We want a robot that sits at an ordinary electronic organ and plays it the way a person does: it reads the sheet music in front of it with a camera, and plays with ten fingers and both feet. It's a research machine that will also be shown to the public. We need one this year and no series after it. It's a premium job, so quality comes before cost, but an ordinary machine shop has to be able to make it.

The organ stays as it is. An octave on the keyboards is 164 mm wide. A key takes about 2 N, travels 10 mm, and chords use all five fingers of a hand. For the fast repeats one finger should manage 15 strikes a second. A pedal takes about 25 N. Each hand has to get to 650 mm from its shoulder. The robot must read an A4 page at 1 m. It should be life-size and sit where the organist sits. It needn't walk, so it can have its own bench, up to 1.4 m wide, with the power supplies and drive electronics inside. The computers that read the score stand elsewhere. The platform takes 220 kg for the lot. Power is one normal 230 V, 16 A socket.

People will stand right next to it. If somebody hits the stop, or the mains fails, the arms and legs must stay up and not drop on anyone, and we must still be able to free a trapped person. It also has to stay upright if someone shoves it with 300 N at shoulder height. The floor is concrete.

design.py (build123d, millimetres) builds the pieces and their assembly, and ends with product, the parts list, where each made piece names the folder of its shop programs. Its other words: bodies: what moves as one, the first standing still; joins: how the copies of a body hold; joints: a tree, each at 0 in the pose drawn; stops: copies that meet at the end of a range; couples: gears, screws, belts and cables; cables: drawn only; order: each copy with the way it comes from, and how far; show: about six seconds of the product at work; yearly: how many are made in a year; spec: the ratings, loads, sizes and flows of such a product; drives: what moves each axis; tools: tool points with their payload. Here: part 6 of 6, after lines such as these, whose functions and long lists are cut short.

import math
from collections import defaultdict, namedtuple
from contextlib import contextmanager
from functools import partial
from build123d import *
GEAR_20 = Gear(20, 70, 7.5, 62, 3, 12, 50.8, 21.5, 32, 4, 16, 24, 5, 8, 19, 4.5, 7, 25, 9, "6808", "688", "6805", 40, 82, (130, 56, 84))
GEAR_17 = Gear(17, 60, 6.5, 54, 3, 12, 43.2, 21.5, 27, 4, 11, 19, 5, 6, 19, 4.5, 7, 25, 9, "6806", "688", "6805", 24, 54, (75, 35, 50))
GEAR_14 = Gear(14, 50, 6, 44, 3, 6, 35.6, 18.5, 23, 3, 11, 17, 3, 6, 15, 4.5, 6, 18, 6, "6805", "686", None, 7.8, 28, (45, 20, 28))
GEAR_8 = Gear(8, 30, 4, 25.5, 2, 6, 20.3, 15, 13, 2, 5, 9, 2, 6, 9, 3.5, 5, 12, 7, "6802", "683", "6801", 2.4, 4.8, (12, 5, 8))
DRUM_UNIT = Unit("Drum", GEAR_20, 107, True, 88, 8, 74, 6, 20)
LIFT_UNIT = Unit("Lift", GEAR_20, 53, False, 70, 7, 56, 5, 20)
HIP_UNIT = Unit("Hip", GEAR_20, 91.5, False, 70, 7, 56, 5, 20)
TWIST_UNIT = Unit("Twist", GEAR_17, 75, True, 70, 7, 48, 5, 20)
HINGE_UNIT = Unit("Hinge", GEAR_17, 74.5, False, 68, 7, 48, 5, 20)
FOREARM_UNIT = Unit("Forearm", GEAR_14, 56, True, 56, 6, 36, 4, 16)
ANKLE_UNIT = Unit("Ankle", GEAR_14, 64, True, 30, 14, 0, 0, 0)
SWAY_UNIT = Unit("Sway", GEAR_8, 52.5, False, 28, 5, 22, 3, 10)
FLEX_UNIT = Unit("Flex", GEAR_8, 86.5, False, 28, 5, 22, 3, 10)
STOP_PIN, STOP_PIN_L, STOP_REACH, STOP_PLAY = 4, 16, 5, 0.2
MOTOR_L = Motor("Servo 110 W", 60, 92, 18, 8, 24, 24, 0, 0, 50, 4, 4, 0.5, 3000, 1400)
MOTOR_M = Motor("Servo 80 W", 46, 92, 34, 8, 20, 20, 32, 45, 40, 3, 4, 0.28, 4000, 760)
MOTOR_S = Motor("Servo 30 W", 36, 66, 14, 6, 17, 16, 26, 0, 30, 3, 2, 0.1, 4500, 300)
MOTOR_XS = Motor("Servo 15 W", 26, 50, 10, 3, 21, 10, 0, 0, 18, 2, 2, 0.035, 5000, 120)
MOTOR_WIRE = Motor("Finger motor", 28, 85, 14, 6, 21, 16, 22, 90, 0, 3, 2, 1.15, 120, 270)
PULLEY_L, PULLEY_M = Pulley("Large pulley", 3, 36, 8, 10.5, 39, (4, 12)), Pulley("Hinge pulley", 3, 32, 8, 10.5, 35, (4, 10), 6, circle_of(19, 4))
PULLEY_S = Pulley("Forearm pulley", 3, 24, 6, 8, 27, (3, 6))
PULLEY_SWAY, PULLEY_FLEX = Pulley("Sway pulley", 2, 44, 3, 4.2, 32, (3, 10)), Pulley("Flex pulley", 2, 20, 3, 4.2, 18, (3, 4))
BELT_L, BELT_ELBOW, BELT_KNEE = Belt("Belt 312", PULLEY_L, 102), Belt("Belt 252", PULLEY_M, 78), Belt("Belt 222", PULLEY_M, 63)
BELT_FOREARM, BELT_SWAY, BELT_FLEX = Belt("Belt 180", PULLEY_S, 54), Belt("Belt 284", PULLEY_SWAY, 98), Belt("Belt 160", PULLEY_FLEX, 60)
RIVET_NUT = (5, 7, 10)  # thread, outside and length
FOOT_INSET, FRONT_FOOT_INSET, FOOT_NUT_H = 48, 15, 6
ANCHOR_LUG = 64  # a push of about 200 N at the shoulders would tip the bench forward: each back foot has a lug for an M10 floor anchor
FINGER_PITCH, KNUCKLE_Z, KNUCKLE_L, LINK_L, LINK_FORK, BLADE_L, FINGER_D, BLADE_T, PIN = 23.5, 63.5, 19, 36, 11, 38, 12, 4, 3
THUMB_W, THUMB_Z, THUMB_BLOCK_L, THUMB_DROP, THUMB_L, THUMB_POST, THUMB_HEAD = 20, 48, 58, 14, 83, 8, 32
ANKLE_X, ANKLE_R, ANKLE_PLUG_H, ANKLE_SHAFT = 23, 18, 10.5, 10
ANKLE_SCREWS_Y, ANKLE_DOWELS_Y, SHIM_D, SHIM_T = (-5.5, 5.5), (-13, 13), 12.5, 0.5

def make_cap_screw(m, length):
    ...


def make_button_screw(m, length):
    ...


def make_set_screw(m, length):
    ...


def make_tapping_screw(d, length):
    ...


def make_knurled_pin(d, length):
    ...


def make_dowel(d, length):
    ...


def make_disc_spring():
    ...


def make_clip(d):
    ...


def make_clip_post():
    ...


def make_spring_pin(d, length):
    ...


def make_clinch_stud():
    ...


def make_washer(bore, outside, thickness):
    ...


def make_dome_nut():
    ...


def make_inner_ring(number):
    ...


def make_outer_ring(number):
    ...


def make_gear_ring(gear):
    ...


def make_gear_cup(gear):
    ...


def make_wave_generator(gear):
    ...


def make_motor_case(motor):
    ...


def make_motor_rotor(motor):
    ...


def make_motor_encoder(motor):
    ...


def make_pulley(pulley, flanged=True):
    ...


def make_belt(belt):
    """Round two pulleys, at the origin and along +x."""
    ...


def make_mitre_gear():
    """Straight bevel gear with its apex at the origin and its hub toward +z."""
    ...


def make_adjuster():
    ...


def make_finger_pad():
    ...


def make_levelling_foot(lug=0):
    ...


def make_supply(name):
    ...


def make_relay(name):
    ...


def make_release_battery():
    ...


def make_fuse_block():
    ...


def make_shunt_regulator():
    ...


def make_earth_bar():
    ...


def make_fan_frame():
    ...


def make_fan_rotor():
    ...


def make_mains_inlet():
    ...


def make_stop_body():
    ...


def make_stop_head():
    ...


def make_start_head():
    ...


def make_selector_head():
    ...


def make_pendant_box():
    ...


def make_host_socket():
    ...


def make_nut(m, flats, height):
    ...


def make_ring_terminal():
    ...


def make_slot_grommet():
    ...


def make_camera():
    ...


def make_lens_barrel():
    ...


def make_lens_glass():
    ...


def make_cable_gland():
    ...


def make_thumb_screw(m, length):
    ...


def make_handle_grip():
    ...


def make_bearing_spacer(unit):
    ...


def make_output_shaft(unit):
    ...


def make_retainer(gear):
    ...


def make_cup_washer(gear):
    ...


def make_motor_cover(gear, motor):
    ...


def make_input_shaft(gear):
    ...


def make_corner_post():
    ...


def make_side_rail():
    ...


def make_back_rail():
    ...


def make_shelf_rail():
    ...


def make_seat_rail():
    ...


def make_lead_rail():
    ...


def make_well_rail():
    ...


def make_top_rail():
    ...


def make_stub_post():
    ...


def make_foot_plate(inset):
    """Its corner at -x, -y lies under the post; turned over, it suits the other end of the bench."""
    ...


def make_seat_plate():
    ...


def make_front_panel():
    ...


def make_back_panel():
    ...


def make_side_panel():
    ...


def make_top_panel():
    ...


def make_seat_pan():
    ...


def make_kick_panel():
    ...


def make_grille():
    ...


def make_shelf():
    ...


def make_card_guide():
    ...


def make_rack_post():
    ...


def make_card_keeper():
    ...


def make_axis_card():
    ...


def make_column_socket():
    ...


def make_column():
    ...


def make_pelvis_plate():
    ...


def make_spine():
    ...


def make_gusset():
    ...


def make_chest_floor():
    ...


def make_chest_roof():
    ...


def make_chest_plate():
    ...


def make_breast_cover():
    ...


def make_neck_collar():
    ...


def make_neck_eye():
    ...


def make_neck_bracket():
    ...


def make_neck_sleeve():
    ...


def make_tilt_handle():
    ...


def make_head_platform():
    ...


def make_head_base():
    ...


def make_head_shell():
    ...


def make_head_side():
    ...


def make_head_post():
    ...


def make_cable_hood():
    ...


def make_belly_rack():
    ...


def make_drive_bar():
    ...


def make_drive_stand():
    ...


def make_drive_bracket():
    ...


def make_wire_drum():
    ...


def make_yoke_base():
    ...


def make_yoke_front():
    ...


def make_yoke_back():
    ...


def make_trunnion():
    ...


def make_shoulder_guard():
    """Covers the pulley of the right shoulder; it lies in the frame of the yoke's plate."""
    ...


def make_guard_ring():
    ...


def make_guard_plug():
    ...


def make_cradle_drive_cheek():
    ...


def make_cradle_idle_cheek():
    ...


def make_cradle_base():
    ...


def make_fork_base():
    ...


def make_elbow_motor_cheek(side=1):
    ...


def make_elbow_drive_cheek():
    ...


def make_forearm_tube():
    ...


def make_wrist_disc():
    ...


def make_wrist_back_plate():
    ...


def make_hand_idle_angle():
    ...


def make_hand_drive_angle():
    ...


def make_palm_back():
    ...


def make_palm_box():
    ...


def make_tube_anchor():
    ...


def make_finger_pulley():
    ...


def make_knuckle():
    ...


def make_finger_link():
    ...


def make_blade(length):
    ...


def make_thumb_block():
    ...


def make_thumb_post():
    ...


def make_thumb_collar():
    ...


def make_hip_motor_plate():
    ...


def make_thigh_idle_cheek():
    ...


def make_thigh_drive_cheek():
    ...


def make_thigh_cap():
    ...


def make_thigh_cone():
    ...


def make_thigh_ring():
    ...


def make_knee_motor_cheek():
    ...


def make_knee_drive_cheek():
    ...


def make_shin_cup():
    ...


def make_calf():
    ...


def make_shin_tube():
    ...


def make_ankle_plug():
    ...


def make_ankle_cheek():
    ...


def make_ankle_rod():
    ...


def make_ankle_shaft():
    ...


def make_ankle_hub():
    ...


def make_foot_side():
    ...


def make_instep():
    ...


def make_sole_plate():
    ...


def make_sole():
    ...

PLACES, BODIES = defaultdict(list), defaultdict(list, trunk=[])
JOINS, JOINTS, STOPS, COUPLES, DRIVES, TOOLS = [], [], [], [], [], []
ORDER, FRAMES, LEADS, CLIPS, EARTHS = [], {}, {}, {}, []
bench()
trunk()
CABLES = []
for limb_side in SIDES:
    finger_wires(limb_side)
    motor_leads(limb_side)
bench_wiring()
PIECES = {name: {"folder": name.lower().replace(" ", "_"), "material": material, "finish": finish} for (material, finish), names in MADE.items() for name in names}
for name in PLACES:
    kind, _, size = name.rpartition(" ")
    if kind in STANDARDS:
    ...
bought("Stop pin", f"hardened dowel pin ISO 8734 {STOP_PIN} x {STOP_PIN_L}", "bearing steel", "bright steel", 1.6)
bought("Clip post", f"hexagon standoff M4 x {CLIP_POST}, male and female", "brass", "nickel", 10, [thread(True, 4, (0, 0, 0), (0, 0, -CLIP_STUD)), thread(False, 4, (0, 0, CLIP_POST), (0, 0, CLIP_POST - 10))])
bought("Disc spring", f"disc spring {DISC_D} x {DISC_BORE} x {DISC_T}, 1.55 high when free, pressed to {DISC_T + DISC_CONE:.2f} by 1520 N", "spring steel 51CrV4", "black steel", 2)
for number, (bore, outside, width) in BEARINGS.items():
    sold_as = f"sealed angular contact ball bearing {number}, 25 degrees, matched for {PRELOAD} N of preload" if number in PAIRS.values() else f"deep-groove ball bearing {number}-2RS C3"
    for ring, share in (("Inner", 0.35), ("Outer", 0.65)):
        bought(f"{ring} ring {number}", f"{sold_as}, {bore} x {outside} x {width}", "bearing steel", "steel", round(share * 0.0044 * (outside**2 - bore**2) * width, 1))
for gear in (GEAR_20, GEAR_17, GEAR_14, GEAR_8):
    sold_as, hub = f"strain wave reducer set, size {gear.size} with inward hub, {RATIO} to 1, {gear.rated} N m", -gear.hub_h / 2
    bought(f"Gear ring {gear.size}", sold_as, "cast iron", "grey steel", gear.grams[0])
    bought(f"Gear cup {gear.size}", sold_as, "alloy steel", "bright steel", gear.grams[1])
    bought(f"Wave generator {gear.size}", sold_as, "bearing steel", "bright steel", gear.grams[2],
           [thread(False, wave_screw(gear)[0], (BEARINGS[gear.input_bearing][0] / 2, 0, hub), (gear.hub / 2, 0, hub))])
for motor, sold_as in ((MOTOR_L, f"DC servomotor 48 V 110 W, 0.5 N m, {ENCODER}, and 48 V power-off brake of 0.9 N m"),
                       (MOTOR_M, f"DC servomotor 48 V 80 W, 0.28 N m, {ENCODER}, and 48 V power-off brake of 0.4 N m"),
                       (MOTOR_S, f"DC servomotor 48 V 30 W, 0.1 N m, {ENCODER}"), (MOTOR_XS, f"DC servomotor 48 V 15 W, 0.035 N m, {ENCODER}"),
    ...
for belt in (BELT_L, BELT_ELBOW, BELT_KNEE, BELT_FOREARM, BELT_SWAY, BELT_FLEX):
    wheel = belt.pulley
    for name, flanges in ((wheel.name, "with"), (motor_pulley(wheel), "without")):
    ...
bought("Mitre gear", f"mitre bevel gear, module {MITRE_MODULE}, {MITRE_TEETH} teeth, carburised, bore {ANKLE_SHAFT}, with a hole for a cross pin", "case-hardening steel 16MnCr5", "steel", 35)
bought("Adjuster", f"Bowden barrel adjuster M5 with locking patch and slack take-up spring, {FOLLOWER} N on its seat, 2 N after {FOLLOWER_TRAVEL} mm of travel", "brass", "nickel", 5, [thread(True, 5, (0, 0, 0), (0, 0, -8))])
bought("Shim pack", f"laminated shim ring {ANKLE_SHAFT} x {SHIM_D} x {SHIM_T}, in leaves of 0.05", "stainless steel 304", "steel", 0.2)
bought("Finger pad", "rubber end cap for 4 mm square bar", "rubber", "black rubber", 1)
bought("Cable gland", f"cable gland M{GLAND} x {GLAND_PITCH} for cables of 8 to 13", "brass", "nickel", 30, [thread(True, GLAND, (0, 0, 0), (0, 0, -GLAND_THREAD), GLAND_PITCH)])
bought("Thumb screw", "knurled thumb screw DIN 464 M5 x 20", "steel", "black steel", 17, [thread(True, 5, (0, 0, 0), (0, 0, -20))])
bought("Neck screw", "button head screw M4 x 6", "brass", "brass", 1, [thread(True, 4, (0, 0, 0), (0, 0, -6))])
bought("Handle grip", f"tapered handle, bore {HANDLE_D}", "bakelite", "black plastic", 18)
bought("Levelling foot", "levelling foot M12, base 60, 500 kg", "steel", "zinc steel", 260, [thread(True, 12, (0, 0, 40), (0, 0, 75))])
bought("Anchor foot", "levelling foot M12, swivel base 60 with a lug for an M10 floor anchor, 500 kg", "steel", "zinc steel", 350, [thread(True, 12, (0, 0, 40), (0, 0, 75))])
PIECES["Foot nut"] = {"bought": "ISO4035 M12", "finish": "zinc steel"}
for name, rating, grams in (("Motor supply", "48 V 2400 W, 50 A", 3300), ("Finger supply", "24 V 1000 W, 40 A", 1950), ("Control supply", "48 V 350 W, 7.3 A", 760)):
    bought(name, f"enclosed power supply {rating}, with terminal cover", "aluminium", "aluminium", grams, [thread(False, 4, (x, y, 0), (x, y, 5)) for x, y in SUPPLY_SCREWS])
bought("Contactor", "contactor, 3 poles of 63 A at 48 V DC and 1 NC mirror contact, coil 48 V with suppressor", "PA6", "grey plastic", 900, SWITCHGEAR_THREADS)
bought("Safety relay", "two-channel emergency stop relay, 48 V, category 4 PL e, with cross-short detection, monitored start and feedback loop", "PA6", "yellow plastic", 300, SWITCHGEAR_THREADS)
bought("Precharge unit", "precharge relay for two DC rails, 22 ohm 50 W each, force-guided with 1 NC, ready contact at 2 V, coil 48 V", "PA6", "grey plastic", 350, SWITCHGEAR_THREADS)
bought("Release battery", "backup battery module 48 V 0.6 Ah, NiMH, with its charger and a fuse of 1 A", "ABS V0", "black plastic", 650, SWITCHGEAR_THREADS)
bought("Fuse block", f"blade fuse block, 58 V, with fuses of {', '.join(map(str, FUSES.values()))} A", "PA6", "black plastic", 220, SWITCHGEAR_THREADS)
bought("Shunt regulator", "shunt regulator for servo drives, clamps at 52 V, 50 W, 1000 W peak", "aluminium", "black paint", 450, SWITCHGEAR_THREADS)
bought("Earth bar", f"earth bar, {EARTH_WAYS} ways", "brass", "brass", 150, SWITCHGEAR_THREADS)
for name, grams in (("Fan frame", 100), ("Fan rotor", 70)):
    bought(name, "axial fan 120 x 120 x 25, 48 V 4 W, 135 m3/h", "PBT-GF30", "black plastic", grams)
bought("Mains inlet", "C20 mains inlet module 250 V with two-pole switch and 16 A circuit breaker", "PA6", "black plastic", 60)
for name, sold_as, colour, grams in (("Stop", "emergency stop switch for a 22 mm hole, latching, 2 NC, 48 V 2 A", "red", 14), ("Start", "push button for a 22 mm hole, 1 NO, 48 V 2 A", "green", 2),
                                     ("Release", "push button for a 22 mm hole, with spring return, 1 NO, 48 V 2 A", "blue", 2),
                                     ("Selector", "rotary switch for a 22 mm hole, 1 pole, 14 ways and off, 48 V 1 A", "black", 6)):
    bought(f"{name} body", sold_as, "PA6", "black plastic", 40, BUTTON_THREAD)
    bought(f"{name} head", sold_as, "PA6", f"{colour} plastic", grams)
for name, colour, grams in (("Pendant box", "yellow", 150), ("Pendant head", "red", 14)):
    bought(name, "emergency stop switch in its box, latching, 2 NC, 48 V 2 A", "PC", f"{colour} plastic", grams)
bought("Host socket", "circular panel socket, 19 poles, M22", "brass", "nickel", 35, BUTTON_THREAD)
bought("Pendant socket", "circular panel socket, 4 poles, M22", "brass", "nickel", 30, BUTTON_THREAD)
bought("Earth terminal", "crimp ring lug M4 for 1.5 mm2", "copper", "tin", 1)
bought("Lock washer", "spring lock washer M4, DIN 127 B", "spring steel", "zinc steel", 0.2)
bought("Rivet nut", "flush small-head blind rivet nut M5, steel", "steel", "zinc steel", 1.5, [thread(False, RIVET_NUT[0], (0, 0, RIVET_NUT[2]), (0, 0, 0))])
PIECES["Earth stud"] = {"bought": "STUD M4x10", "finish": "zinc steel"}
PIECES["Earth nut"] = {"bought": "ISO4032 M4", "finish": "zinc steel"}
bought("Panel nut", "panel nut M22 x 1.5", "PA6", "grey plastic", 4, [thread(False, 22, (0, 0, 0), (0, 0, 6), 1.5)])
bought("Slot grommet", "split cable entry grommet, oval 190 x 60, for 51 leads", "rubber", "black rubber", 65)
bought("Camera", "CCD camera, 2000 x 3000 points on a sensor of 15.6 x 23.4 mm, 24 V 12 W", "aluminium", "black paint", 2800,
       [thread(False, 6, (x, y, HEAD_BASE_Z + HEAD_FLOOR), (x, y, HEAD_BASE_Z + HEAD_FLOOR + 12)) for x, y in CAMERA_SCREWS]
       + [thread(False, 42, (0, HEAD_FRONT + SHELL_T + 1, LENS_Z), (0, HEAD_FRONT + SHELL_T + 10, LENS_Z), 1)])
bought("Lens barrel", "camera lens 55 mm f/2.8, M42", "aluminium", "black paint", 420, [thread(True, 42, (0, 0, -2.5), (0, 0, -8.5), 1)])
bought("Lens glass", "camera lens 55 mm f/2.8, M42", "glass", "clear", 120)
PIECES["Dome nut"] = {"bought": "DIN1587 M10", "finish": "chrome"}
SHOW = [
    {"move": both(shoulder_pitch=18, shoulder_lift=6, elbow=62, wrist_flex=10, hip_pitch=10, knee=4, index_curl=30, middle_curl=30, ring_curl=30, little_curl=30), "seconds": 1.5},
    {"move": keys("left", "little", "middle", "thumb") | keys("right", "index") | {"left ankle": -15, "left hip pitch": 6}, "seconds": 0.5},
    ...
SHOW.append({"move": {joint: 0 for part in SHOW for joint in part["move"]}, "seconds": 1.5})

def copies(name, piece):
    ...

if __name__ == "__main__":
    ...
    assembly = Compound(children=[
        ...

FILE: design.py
        *copies("Motor cover 17", make_motor_cover(GEAR_17, MOTOR_M)),  # Motor cover 17
        *copies("Motor cover 14", make_motor_cover(GEAR_14, MOTOR_S)),  # Motor cover 14
        *copies("Pelvis plate", make_pelvis_plate()),  # Pelvis plate
        *copies("Spine", make_spine()),  # Spine
        *copies("Gusset", make_gusset()),  # Gusset
        *copies("Chest floor", make_chest_floor()),  # Chest floor
        *copies("Chest roof", make_chest_roof()),  # Chest roof
        *copies("Chest plate", make_chest_plate()),  # Chest plate
        *copies("Breast cover", make_breast_cover()),  # Breast cover
        *copies("Neck bracket", make_neck_bracket()),  # Neck bracket
        *copies("Head platform", make_head_platform()),  # Head platform
        *copies("Head base", make_head_base()),  # Head base
        *copies("Belly rack", make_belly_rack()),  # Belly rack
        *copies("Drive bar", make_drive_bar()),  # Drive bar
        *copies("Drive stand", make_drive_stand()),  # Drive stand
        *copies("Yoke base", make_yoke_base()),  # Yoke base
        *copies("Yoke front", make_yoke_front()),  # Yoke front
        *copies("Yoke back", make_yoke_back()),  # Yoke back
        *copies("Trunnion", make_trunnion()),  # Trunnion
        *copies("Shoulder guard", make_shoulder_guard()),  # Shoulder guard
        *copies("Cradle drive cheek", make_cradle_drive_cheek()),  # Cradle drive cheek
        *copies("Cradle idle cheek", make_cradle_idle_cheek()),  # Cradle idle cheek
        *copies("Cradle base", make_cradle_base()),  # Cradle base
        *copies("Fork base", make_fork_base()),  # Fork base
        *copies("Left elbow motor cheek", make_elbow_motor_cheek(1)),  # Left elbow motor cheek
        *copies("Right elbow motor cheek", make_elbow_motor_cheek(-1)),  # Right elbow motor cheek
        *copies("Elbow drive cheek", make_elbow_drive_cheek()),  # Elbow drive cheek
        *copies("Forearm tube", make_forearm_tube()),  # Forearm tube
        *copies("Wrist disc", make_wrist_disc()),  # Wrist disc
        *copies("Wrist back plate", make_wrist_back_plate()),  # Wrist back plate
        *copies("Hand idle angle", make_hand_idle_angle()),  # Hand idle angle
        *copies("Hand drive angle", make_hand_drive_angle()),  # Hand drive angle
        *copies("Palm back", make_palm_back()),  # Palm back
        *copies("Hip motor plate", make_hip_motor_plate()),  # Hip motor plate
        *copies("Thigh idle cheek", make_thigh_idle_cheek()),  # Thigh idle cheek
        *copies("Thigh drive cheek", make_thigh_drive_cheek()),  # Thigh drive cheek
        *copies("Thigh cap", make_thigh_cap()),  # Thigh cap
        *copies("Knee motor cheek", make_knee_motor_cheek()),  # Knee motor cheek
        *copies("Knee drive cheek", make_knee_drive_cheek()),  # Knee drive cheek
        *copies("Shin cup", make_shin_cup()),  # Shin cup
        *copies("Calf", make_calf()),  # Calf
        *copies("Shin tube", make_shin_tube()),  # Shin tube
        *copies("Ankle plug", make_ankle_plug()),  # Ankle plug
        *copies("Ankle cheek", make_ankle_cheek()),  # Ankle cheek
        *copies("Foot side", make_foot_side()),  # Foot side
        *copies("Instep", make_instep()),  # Instep
        *copies("Sole plate", make_sole_plate()),  # Sole plate
        *copies("Neck collar", make_neck_collar()),  # Neck collar
        *copies("Neck eye", make_neck_eye()),  # Neck eye
        *copies("Head post", make_head_post()),  # Head post
        *copies("Rack post", make_rack_post()),  # Rack post
        *copies("Drive bracket", make_drive_bracket()),  # Drive bracket
        *copies("Wire drum", make_wire_drum()),  # Wire drum
        *copies("Guard ring", make_guard_ring()),  # Guard ring
        *copies("Guard plug", make_guard_plug()),  # Guard plug
        *copies("Thumb collar", make_thumb_collar()),  # Thumb collar
        *copies("Thigh ring", make_thigh_ring()),  # Thigh ring
        *copies("Cable hood", make_cable_hood()),  # Cable hood
        *copies("Thumb post", make_thumb_post()),  # Thumb post
        *copies("Tube anchor", make_tube_anchor()),  # Tube anchor
        *copies("Finger pulley", make_finger_pulley()),  # Finger pulley
        *copies("Drum output shaft", make_output_shaft(DRUM_UNIT)),  # Drum output shaft
        *copies("Lift output shaft", make_output_shaft(LIFT_UNIT)),  # Lift output shaft
        *copies("Hip output shaft", make_output_shaft(HIP_UNIT)),  # Hip output shaft
        *copies("Twist output shaft", make_output_shaft(TWIST_UNIT)),  # Twist output shaft
        *copies("Hinge output shaft", make_output_shaft(HINGE_UNIT)),  # Hinge output shaft
        *copies("Forearm output shaft", make_output_shaft(FOREARM_UNIT)),  # Forearm output shaft
        *copies("Ankle output shaft", make_output_shaft(ANKLE_UNIT)),  # Ankle output shaft
        *copies("Sway output shaft", make_output_shaft(SWAY_UNIT)),  # Sway output shaft
        *copies("Flex output shaft", make_output_shaft(FLEX_UNIT)),  # Flex output shaft
        *copies("Input shaft 8", make_input_shaft(GEAR_20)),  # Input shaft 8
        *copies("Input shaft 6", make_input_shaft(GEAR_14)),  # Input shaft 6
        *copies("Input shaft 3", make_input_shaft(GEAR_8)),  # Input shaft 3
        *copies("Ankle rod", make_ankle_rod()),  # Ankle rod
        *copies("Ankle shaft", make_ankle_shaft()),  # Ankle shaft
        *copies("Ankle hub", make_ankle_hub()),  # Ankle hub
        *copies("Tilt handle", make_tilt_handle()),  # Tilt handle
        *copies("Neck sleeve", make_neck_sleeve()),  # Neck sleeve
        *copies("Retainer 20", make_retainer(GEAR_20)),  # Retainer 20
        *copies("Retainer 17", make_retainer(GEAR_17)),  # Retainer 17
        *copies("Retainer 14", make_retainer(GEAR_14)),  # Retainer 14
        *copies("Bearing spacer 20", make_bearing_spacer(DRUM_UNIT)),  # Bearing spacer 20
        *copies("Bearing spacer 17", make_bearing_spacer(TWIST_UNIT)),  # Bearing spacer 17
        *copies("Bearing spacer 14", make_bearing_spacer(FOREARM_UNIT)),  # Bearing spacer 14
        *copies("Cup washer 20", make_cup_washer(GEAR_20)),  # Cup washer 20
        *copies("Cup washer 17", make_cup_washer(GEAR_17)),  # Cup washer 17
        *copies("Cup washer 14", make_cup_washer(GEAR_14)),  # Cup washer 14
        *copies("Cup washer 8", make_cup_washer(GEAR_8)),  # Cup washer 8
        *copies("Corner post", make_corner_post()),  # Corner post
        *copies("Side rail", make_side_rail()),  # Side rail
        *copies("Back rail", make_back_rail()),  # Back rail
        *copies("Shelf rail", make_shelf_rail()),  # Shelf rail
        *copies("Seat rail", make_seat_rail()),  # Seat rail
        *copies("Lead rail", make_lead_rail()),  # Lead rail
        *copies("Well rail", make_well_rail()),  # Well rail
        *copies("Top rail", make_top_rail()),  # Top rail
        *copies("Stub post", make_stub_post()),  # Stub post
        *copies("Front foot plate", make_foot_plate(FRONT_FOOT_INSET)),  # Front foot plate
        *copies("Back foot plate", make_foot_plate(FOOT_INSET)),  # Back foot plate
        *copies("Seat plate", make_seat_plate()),  # Seat plate
        *copies("Column", make_column()),  # Column
        *copies("Column socket", make_column_socket()),  # Column socket
        *copies("Front panel", make_front_panel()),  # Front panel
        *copies("Back panel", make_back_panel()),  # Back panel
        *copies("Side panel", make_side_panel()),  # Side panel
        *copies("Top panel", make_top_panel()),  # Top panel
        *copies("Seat pan", make_seat_pan()),  # Seat pan
        *copies("Shelf", make_shelf()),  # Shelf
        *copies("Kick panel", make_kick_panel()),  # Kick panel
        *copies("Head shell", make_head_shell()),  # Head shell
        *copies("Head side", make_head_side()),  # Head side
        *copies("Grille", make_grille()),  # Grille
        *copies("Card keeper", make_card_keeper()),  # Card keeper
        *copies("Thigh cone", make_thigh_cone()),  # Thigh cone
        *copies("Palm box", make_palm_box()),  # Palm box
        *copies("Knuckle", make_knuckle()),  # Knuckle
        *copies("Finger link", make_finger_link()),  # Finger link
        *copies("Finger blade", make_blade(BLADE_L)),  # Finger blade
        *copies("Thumb blade", make_blade(THUMB_L)),  # Thumb blade
        *copies("Thumb block", make_thumb_block()),  # Thumb block
        *copies("Card guide", make_card_guide()),  # Card guide
        *copies("Sole", make_sole()),  # Sole
        *copies("Axis card", make_axis_card()),  # Axis card
        *copies("Medium axis card", make_axis_card()),  # Medium axis card
        *copies("Small axis card", make_axis_card()),  # Small axis card
        *copies("Wrist axis card", make_axis_card()),  # Wrist axis card
        *copies("Adjuster", make_adjuster()),  # Adjuster
        *copies("Anchor foot", make_levelling_foot(ANCHOR_LUG)),  # Anchor foot
        *copies("Belt 160", make_belt(BELT_FLEX)),  # Belt 160
        *copies("Belt 180", make_belt(BELT_FOREARM)),  # Belt 180
        *copies("Belt 222", make_belt(BELT_KNEE)),  # Belt 222
        *copies("Belt 252", make_belt(BELT_ELBOW)),  # Belt 252
        *copies("Belt 284", make_belt(BELT_SWAY)),  # Belt 284
        *copies("Belt 312", make_belt(BELT_L)),  # Belt 312
        *copies("Button screw M3x10", make_button_screw(3, 10)),  # Button screw M3x10
        *copies("Button screw M3x12", make_button_screw(3, 12)),  # Button screw M3x12
        *copies("Button screw M4x6", make_button_screw(4, 6)),  # Button screw M4x6
        *copies("Button screw M4x8", make_button_screw(4, 8)),  # Button screw M4x8
        *copies("Button screw M5x8", make_button_screw(5, 8)),  # Button screw M5x8
        *copies("Cable gland", make_cable_gland()),  # Cable gland
        *copies("Thumb screw", make_thumb_screw(5, 20)),  # Thumb screw
        *copies("Neck screw", make_button_screw(4, 6)),  # Neck screw
        *copies("Camera", make_camera()),  # Camera
        *copies("Clip post", make_clip_post()),  # Clip post
        *copies("Contactor", make_relay("Contactor")),  # Contactor
        *copies("Control supply", make_supply("Control supply")),  # Control supply
        *copies("Disc spring", make_disc_spring()),  # Disc spring
        *copies("Dome nut", make_dome_nut()),  # Dome nut
        *copies("Dowel 2x6", make_dowel(2, 6)),  # Dowel 2x6
        *copies("Dowel 3x16", make_dowel(3, 16)),  # Dowel 3x16
        *copies("Dowel 4x10", make_dowel(4, 10)),  # Dowel 4x10
        *copies("Dowel 4x16", make_dowel(4, 16)),  # Dowel 4x16
        *copies("Dowel 4x8", make_dowel(4, 8)),  # Dowel 4x8
        *copies("Dowel 5x16", make_dowel(5, 16)),  # Dowel 5x16
        *copies("Earth bar", make_earth_bar()),  # Earth bar
        *copies("Earth nut", make_nut(4, 7, 3.2)),  # Earth nut
        *copies("Earth stud", make_clinch_stud()),  # Earth stud
        *copies("Earth terminal", make_ring_terminal()),  # Earth terminal
        *copies("Fan frame", make_fan_frame()),  # Fan frame
        *copies("Fan rotor", make_fan_rotor()),  # Fan rotor
        *copies("Finger motor case", make_motor_case(MOTOR_WIRE)),  # Finger motor case
        *copies("Finger motor rotor", make_motor_rotor(MOTOR_WIRE)),  # Finger motor rotor
        *copies("Finger pad", make_finger_pad()),  # Finger pad
        *copies("Finger supply", make_supply("Finger supply")),  # Finger supply
        *copies("Flex motor pulley", make_pulley(PULLEY_FLEX, flanged=False)),  # Flex motor pulley
        *copies("Flex pulley", make_pulley(PULLEY_FLEX)),  # Flex pulley
        *copies("Foot nut", make_nut(12, 18, FOOT_NUT_H)),  # Foot nut
        *copies("Forearm motor pulley", make_pulley(PULLEY_S, flanged=False)),  # Forearm motor pulley
        *copies("Forearm pulley", make_pulley(PULLEY_S)),  # Forearm pulley
        *copies("Fuse block", make_fuse_block()),  # Fuse block
        *copies("Gear cup 14", make_gear_cup(GEAR_14)),  # Gear cup 14
        *copies("Gear cup 17", make_gear_cup(GEAR_17)),  # Gear cup 17
        *copies("Gear cup 20", make_gear_cup(GEAR_20)),  # Gear cup 20
        *copies("Gear cup 8", make_gear_cup(GEAR_8)),  # Gear cup 8
        *copies("Gear ring 14", make_gear_ring(GEAR_14)),  # Gear ring 14
        *copies("Gear ring 17", make_gear_ring(GEAR_17)),  # Gear ring 17
        *copies("Gear ring 20", make_gear_ring(GEAR_20)),  # Gear ring 20
        *copies("Gear ring 8", make_gear_ring(GEAR_8)),  # Gear ring 8
        *copies("Handle grip", make_handle_grip()),  # Handle grip
        *copies("Hinge motor pulley", make_pulley(PULLEY_M, flanged=False)),  # Hinge motor pulley
        *copies("Hinge pulley", make_pulley(PULLEY_M)),  # Hinge pulley
        *copies("Host socket", make_host_socket()),  # Host socket
        *copies("Inner ring 6801", make_inner_ring("6801")),  # Inner ring 6801
        *copies("Inner ring 6802", make_inner_ring("6802")),  # Inner ring 6802
        *copies("Inner ring 6805", make_inner_ring("6805")),  # Inner ring 6805
        *copies("Inner ring 6806", make_inner_ring("6806")),  # Inner ring 6806
        *copies("Inner ring 6808", make_inner_ring("6808")),  # Inner ring 6808
        *copies("Inner ring 683", make_inner_ring("683")),  # Inner ring 683
        *copies("Inner ring 686", make_inner_ring("686")),  # Inner ring 686
        *copies("Inner ring 688", make_inner_ring("688")),  # Inner ring 688
        *copies("Inner ring 6900", make_inner_ring("6900")),  # Inner ring 6900
        *copies("Inner ring 71805", make_inner_ring("71805")),  # Inner ring 71805
        *copies("Inner ring 71806", make_inner_ring("71806")),  # Inner ring 71806
        *copies("Inner ring 71808", make_inner_ring("71808")),  # Inner ring 71808
        *copies("Knurled pin 3x14", make_knurled_pin(3, 14)),  # Knurled pin 3x14
        *copies("Knurled pin 3x34", make_knurled_pin(3, 34)),  # Knurled pin 3x34
        *copies("Large motor pulley", make_pulley(PULLEY_L, flanged=False)),  # Large motor pulley
        *copies("Large pulley", make_pulley(PULLEY_L)),  # Large pulley
        *copies("Lens barrel", make_lens_barrel()),  # Lens barrel
        *copies("Lens glass", make_lens_glass()),  # Lens glass
        *copies("Levelling foot", make_levelling_foot()),  # Levelling foot
        *copies("Lock washer", make_washer(4.1, 7.6, 0.9)),  # Lock washer
        *copies("Mains inlet", make_mains_inlet()),  # Mains inlet
        *copies("Mitre gear", make_mitre_gear()),  # Mitre gear
        *copies("Motor supply", make_supply("Motor supply")),  # Motor supply
        *copies("Outer ring 6801", make_outer_ring("6801")),  # Outer ring 6801
        *copies("Outer ring 6802", make_outer_ring("6802")),  # Outer ring 6802
        *copies("Outer ring 6805", make_outer_ring("6805")),  # Outer ring 6805
        *copies("Outer ring 6806", make_outer_ring("6806")),  # Outer ring 6806
        *copies("Outer ring 6808", make_outer_ring("6808")),  # Outer ring 6808
        *copies("Outer ring 683", make_outer_ring("683")),  # Outer ring 683
        *copies("Outer ring 686", make_outer_ring("686")),  # Outer ring 686
        *copies("Outer ring 688", make_outer_ring("688")),  # Outer ring 688
        *copies("Outer ring 6900", make_outer_ring("6900")),  # Outer ring 6900
        *copies("Outer ring 71805", make_outer_ring("71805")),  # Outer ring 71805
        *copies("Outer ring 71806", make_outer_ring("71806")),  # Outer ring 71806
        *copies("Outer ring 71808", make_outer_ring("71808")),  # Outer ring 71808
        *copies("P-clip 4", make_clip(4)),  # P-clip 4
        *copies("P-clip 6", make_clip(6)),  # P-clip 6
        *copies("P-clip 8", make_clip(8)),  # P-clip 8
        *copies("P-clip 10", make_clip(10)),  # P-clip 10
        *copies("P-clip 12", make_clip(12)),  # P-clip 12
        *copies("P-clip 14", make_clip(14)),  # P-clip 14
        *copies("P-clip 16", make_clip(16)),  # P-clip 16
        *copies("Panel nut", make_washer(22, 29, 6)),  # Panel nut
        *copies("Pendant box", make_pendant_box()),  # Pendant box
        *copies("Pendant head", make_stop_head()),  # Pendant head
        *copies("Pendant socket", make_host_socket()),  # Pendant socket
        *copies("Precharge unit", make_relay("Precharge unit")),  # Precharge unit
        *copies("Release battery", make_release_battery()),  # Release battery
        *copies("Release body", make_stop_body()),  # Release body
        *copies("Release head", make_start_head()),  # Release head
        *copies("Safety relay", make_relay("Safety relay")),  # Safety relay
        *copies("Selector body", make_stop_body()),  # Selector body
        *copies("Selector head", make_selector_head()),  # Selector head
        *copies("Rivet nut", make_washer(*RIVET_NUT)),  # Rivet nut
        *copies("Screw M10x25", make_cap_screw(10, 25)),  # Screw M10x25
        *copies("Screw M10x80", make_cap_screw(10, 80)),  # Screw M10x80
        *copies("Screw M2.5x6", make_cap_screw(2.5, 6)),  # Screw M2.5x6
        *copies("Screw M2.5x8", make_cap_screw(2.5, 8)),  # Screw M2.5x8
        *copies("Screw M2x10", make_cap_screw(2, 10)),  # Screw M2x10
        *copies("Screw M2x6", make_cap_screw(2, 6)),  # Screw M2x6
        *copies("Screw M2x8", make_cap_screw(2, 8)),  # Screw M2x8
        *copies("Screw M3x10", make_cap_screw(3, 10)),  # Screw M3x10
        *copies("Screw M3x12", make_cap_screw(3, 12)),  # Screw M3x12
        *copies("Screw M3x14", make_cap_screw(3, 14)),  # Screw M3x14
        *copies("Screw M3x16", make_cap_screw(3, 16)),  # Screw M3x16
        *copies("Screw M3x6", make_cap_screw(3, 6)),  # Screw M3x6
        *copies("Screw M3x8", make_cap_screw(3, 8)),  # Screw M3x8
        *copies("Screw M4x10", make_cap_screw(4, 10)),  # Screw M4x10
        *copies("Screw M4x12", make_cap_screw(4, 12)),  # Screw M4x12
        *copies("Screw M4x16", make_cap_screw(4, 16)),  # Screw M4x16
        *copies("Screw M4x20", make_cap_screw(4, 20)),  # Screw M4x20
        *copies("Screw M4x6", make_cap_screw(4, 6)),  # Screw M4x6
        *copies("Screw M4x8", make_cap_screw(4, 8)),  # Screw M4x8
        *copies("Screw M5x12", make_cap_screw(5, 12)),  # Screw M5x12
        *copies("Screw M5x14", make_cap_screw(5, 14)),  # Screw M5x14
        *copies("Screw M5x16", make_cap_screw(5, 16)),  # Screw M5x16
        *copies("Screw M5x20", make_cap_screw(5, 20)),  # Screw M5x20
        *copies("Screw M5x30", make_cap_screw(5, 30)),  # Screw M5x30
        *copies("Screw M6x12", make_cap_screw(6, 12)),  # Screw M6x12
        *copies("Screw M6x16", make_cap_screw(6, 16)),  # Screw M6x16
        *copies("Screw M6x20", make_cap_screw(6, 20)),  # Screw M6x20
        *copies("Screw M6x25", make_cap_screw(6, 25)),  # Screw M6x25
        *copies("Screw M6x60", make_cap_screw(6, 60)),  # Screw M6x60
        *copies("Screw M8x14", make_cap_screw(8, 14)),  # Screw M8x14
        *copies("Screw M8x65", make_cap_screw(8, 65)),  # Screw M8x65
        *copies("Servo 110 W case", make_motor_case(MOTOR_L)),  # Servo 110 W case
        *copies("Servo 110 W encoder", make_motor_encoder(MOTOR_L)),  # Servo 110 W encoder
        *copies("Servo 110 W rotor", make_motor_rotor(MOTOR_L)),  # Servo 110 W rotor
        *copies("Servo 15 W case", make_motor_case(MOTOR_XS)),  # Servo 15 W case

        *copies("Servo 15 W encoder", make_motor_encoder(MOTOR_XS)),  # Servo 15 W encoder
        *copies("Servo 15 W rotor", make_motor_rotor(MOTOR_XS)),  # Servo 15 W rotor
        *copies("Servo 30 W case", make_motor_case(MOTOR_S)),  # Servo 30 W case
        *copies("Servo 30 W encoder", make_motor_encoder(MOTOR_S)),  # Servo 30 W encoder
        *copies("Servo 30 W rotor", make_motor_rotor(MOTOR_S)),  # Servo 30 W rotor
        *copies("Servo 80 W case", make_motor_case(MOTOR_M)),  # Servo 80 W case
        *copies("Servo 80 W encoder", make_motor_encoder(MOTOR_M)),  # Servo 80 W encoder
        *copies("Servo 80 W rotor", make_motor_rotor(MOTOR_M)),  # Servo 80 W rotor
        *copies("Set screw M2x3", make_set_screw(2, 3)),  # Set screw M2x3
        *copies("Set screw M3x10", make_set_screw(3, 10)),  # Set screw M3x10
        *copies("Set screw M3x4", make_set_screw(3, 4)),  # Set screw M3x4
        *copies("Set screw M3x5", make_set_screw(3, 5)),  # Set screw M3x5
        *copies("Set screw M3x6", make_set_screw(3, 6)),  # Set screw M3x6
        *copies("Set screw M4x10", make_set_screw(4, 10)),  # Set screw M4x10
        *copies("Set screw M4x12", make_set_screw(4, 12)),  # Set screw M4x12
        *copies("Shim pack", make_washer(ANKLE_SHAFT + 0.1, SHIM_D, SHIM_T)),  # Shim pack
        *copies("Shunt regulator", make_shunt_regulator()),  # Shunt regulator
        *copies("Slot grommet", make_slot_grommet()),  # Slot grommet
        *copies("Spring pin 3x16", make_spring_pin(3, 16)),  # Spring pin 3x16
        *copies("Spring pin 3x20", make_spring_pin(3, 20)),  # Spring pin 3x20
        *copies("Spring pin 3x6", make_spring_pin(3, 6)),  # Spring pin 3x6
        *copies("Start body", make_stop_body()),  # Start body
        *copies("Start head", make_start_head()),  # Start head
        *copies("Stop body", make_stop_body()),  # Stop body
        *copies("Stop head", make_stop_head()),  # Stop head
        *copies("Stop pin", make_dowel(STOP_PIN, STOP_PIN_L)),  # Stop pin
        *copies("Sway motor pulley", make_pulley(PULLEY_SWAY, flanged=False)),  # Sway motor pulley
        *copies("Sway pulley", make_pulley(PULLEY_SWAY)),  # Sway pulley
        *copies("Tapping screw 3.5x9.5", make_tapping_screw(3.5, 9.5)),  # Tapping screw 3.5x9.5
        *copies("Tapping screw 4.2x9.5", make_tapping_screw(4.2, 9.5)),  # Tapping screw 4.2x9.5
        *copies("Tapping screw 4.8x13", make_tapping_screw(4.8, 13)),  # Tapping screw 4.8x13
        *copies("Wave generator 14", make_wave_generator(GEAR_14)),  # Wave generator 14
        *copies("Wave generator 17", make_wave_generator(GEAR_17)),  # Wave generator 17
        *copies("Wave generator 20", make_wave_generator(GEAR_20)),  # Wave generator 20
        *copies("Wave generator 8", make_wave_generator(GEAR_8)),  # Wave generator 8
    ])

product = {
    "name": "WABOT-2 organ-playing humanoid",
    "yearly": 1,
    "pieces": PIECES,
    "bodies": dict(BODIES),
    "joins": JOINS,
    "joints": JOINTS,
    "stops": STOPS,
    "couples": COUPLES,
    "drives": DRIVES,
    "tools": TOOLS,
    # Rails, all in the bench. Mains 230 V 16 A: inlet with switch and breaker to three supplies; with all 50 motors at their rating they draw 15 A.
    # Earth goes to the earth bar, and from there to the supplies, the shelf, each panel round the mains, and the frame that carries the robot.
    # 48 V 50 A from the motor supply, through pole 1 of both contactors, to the bridges (3.3 A, 6.6 A peak at most) of the 22 limb cards. A leg takes 9.9 A and an arm 13.3 A, each
    # through its own 15 A fuse and its own return; a fuse bears twice that for some seconds. The shunt regulator lies across this rail, behind 20 A.
    # 24 V 40 A from the finger supply, through both poles 2, to the bridges (1 A, 2 A peak) of the 28 finger cards, in four groups of 7 A with a 10 A fuse and a return each.
    # The controller shares out the peaks, so that neither supply is asked for more than it gives.
    # 48 V 7.3 A from the control supply, which no motor loads: through 5 A to every card's logic (2.3 A); through 3 A and both poles 3 to the 14 brakes (2 A), and to the battery's charger;
    # through 2 A to both fans, the safety relay and three coils (0.7 A). Each card makes 12 V for its gate drivers, and 5 V for its processor and its motor's encoder.
    # Each motor, with its RS-485 encoder and (on the 110 W and 80 W motors) its brake, has one lead to socket J2 of its own card, whose plug takes cores of 0.14 to 1.5 mm2 and 8 A;
    # left limbs in the left rack, right limbs in the right. A latching comparator shuts a bridge off without the processor; the fuse opens if a switch fails closed.
    #   motor    card              rated  peak  trip  stalled  fuse  (A)  cores (mm2)
    #   110 W    Axis card         3.3    6.6   7.5   9.2      4          0.75
    #   80 W     Medium axis card  2.4    4.9   5.6   7.7      3          0.75
    #   30 W     Small axis card   1      2     2.2   2.7      1.25       0.34
    #   finger   Small axis card   1      2     2.2   4        1.25       0.34
    #   15 W     Wrist axis card   0.4    0.8   0.9   2.1      0.5        0.34
    # The stop has two monitored channels (category 3). Both stop buttons, on the back panel and on the pendant, open both loops of the safety relay, which also trips on a short between them.
    # It drops two contactors in series, and either cuts both motor rails and the brakes' rail, so the brakes close whatever the cards do; a card that isn't driving shorts its motor.
    # The start button acts only if the mirror contacts show that nothing has welded. The first contactor then closes without current, the cards' 3.7 and 4.7 mF charge through 22 ohms
    # (2.2 A at most, 0.3 s), and the second closes on less than 2 V (50 A).
    # To free someone with the drives off, or without mains: 48 V from the battery goes through the release button, while it is held, and the selector to pin 4 of one card's bus socket.
    # It opens that one brake (0.15 A) without processor or contactor, and the limb, which must be supported, is moved by hand.
    # The cards' serial bus and the camera's cable (24 V and video) end at the host socket; the supervising computers stand apart.
    "cables": CABLES,
    "order": ORDER,
    "show": SHOW,
    "spec": {"grams": 90000 + 98000, "volts": 230, "watts": 3400},
}
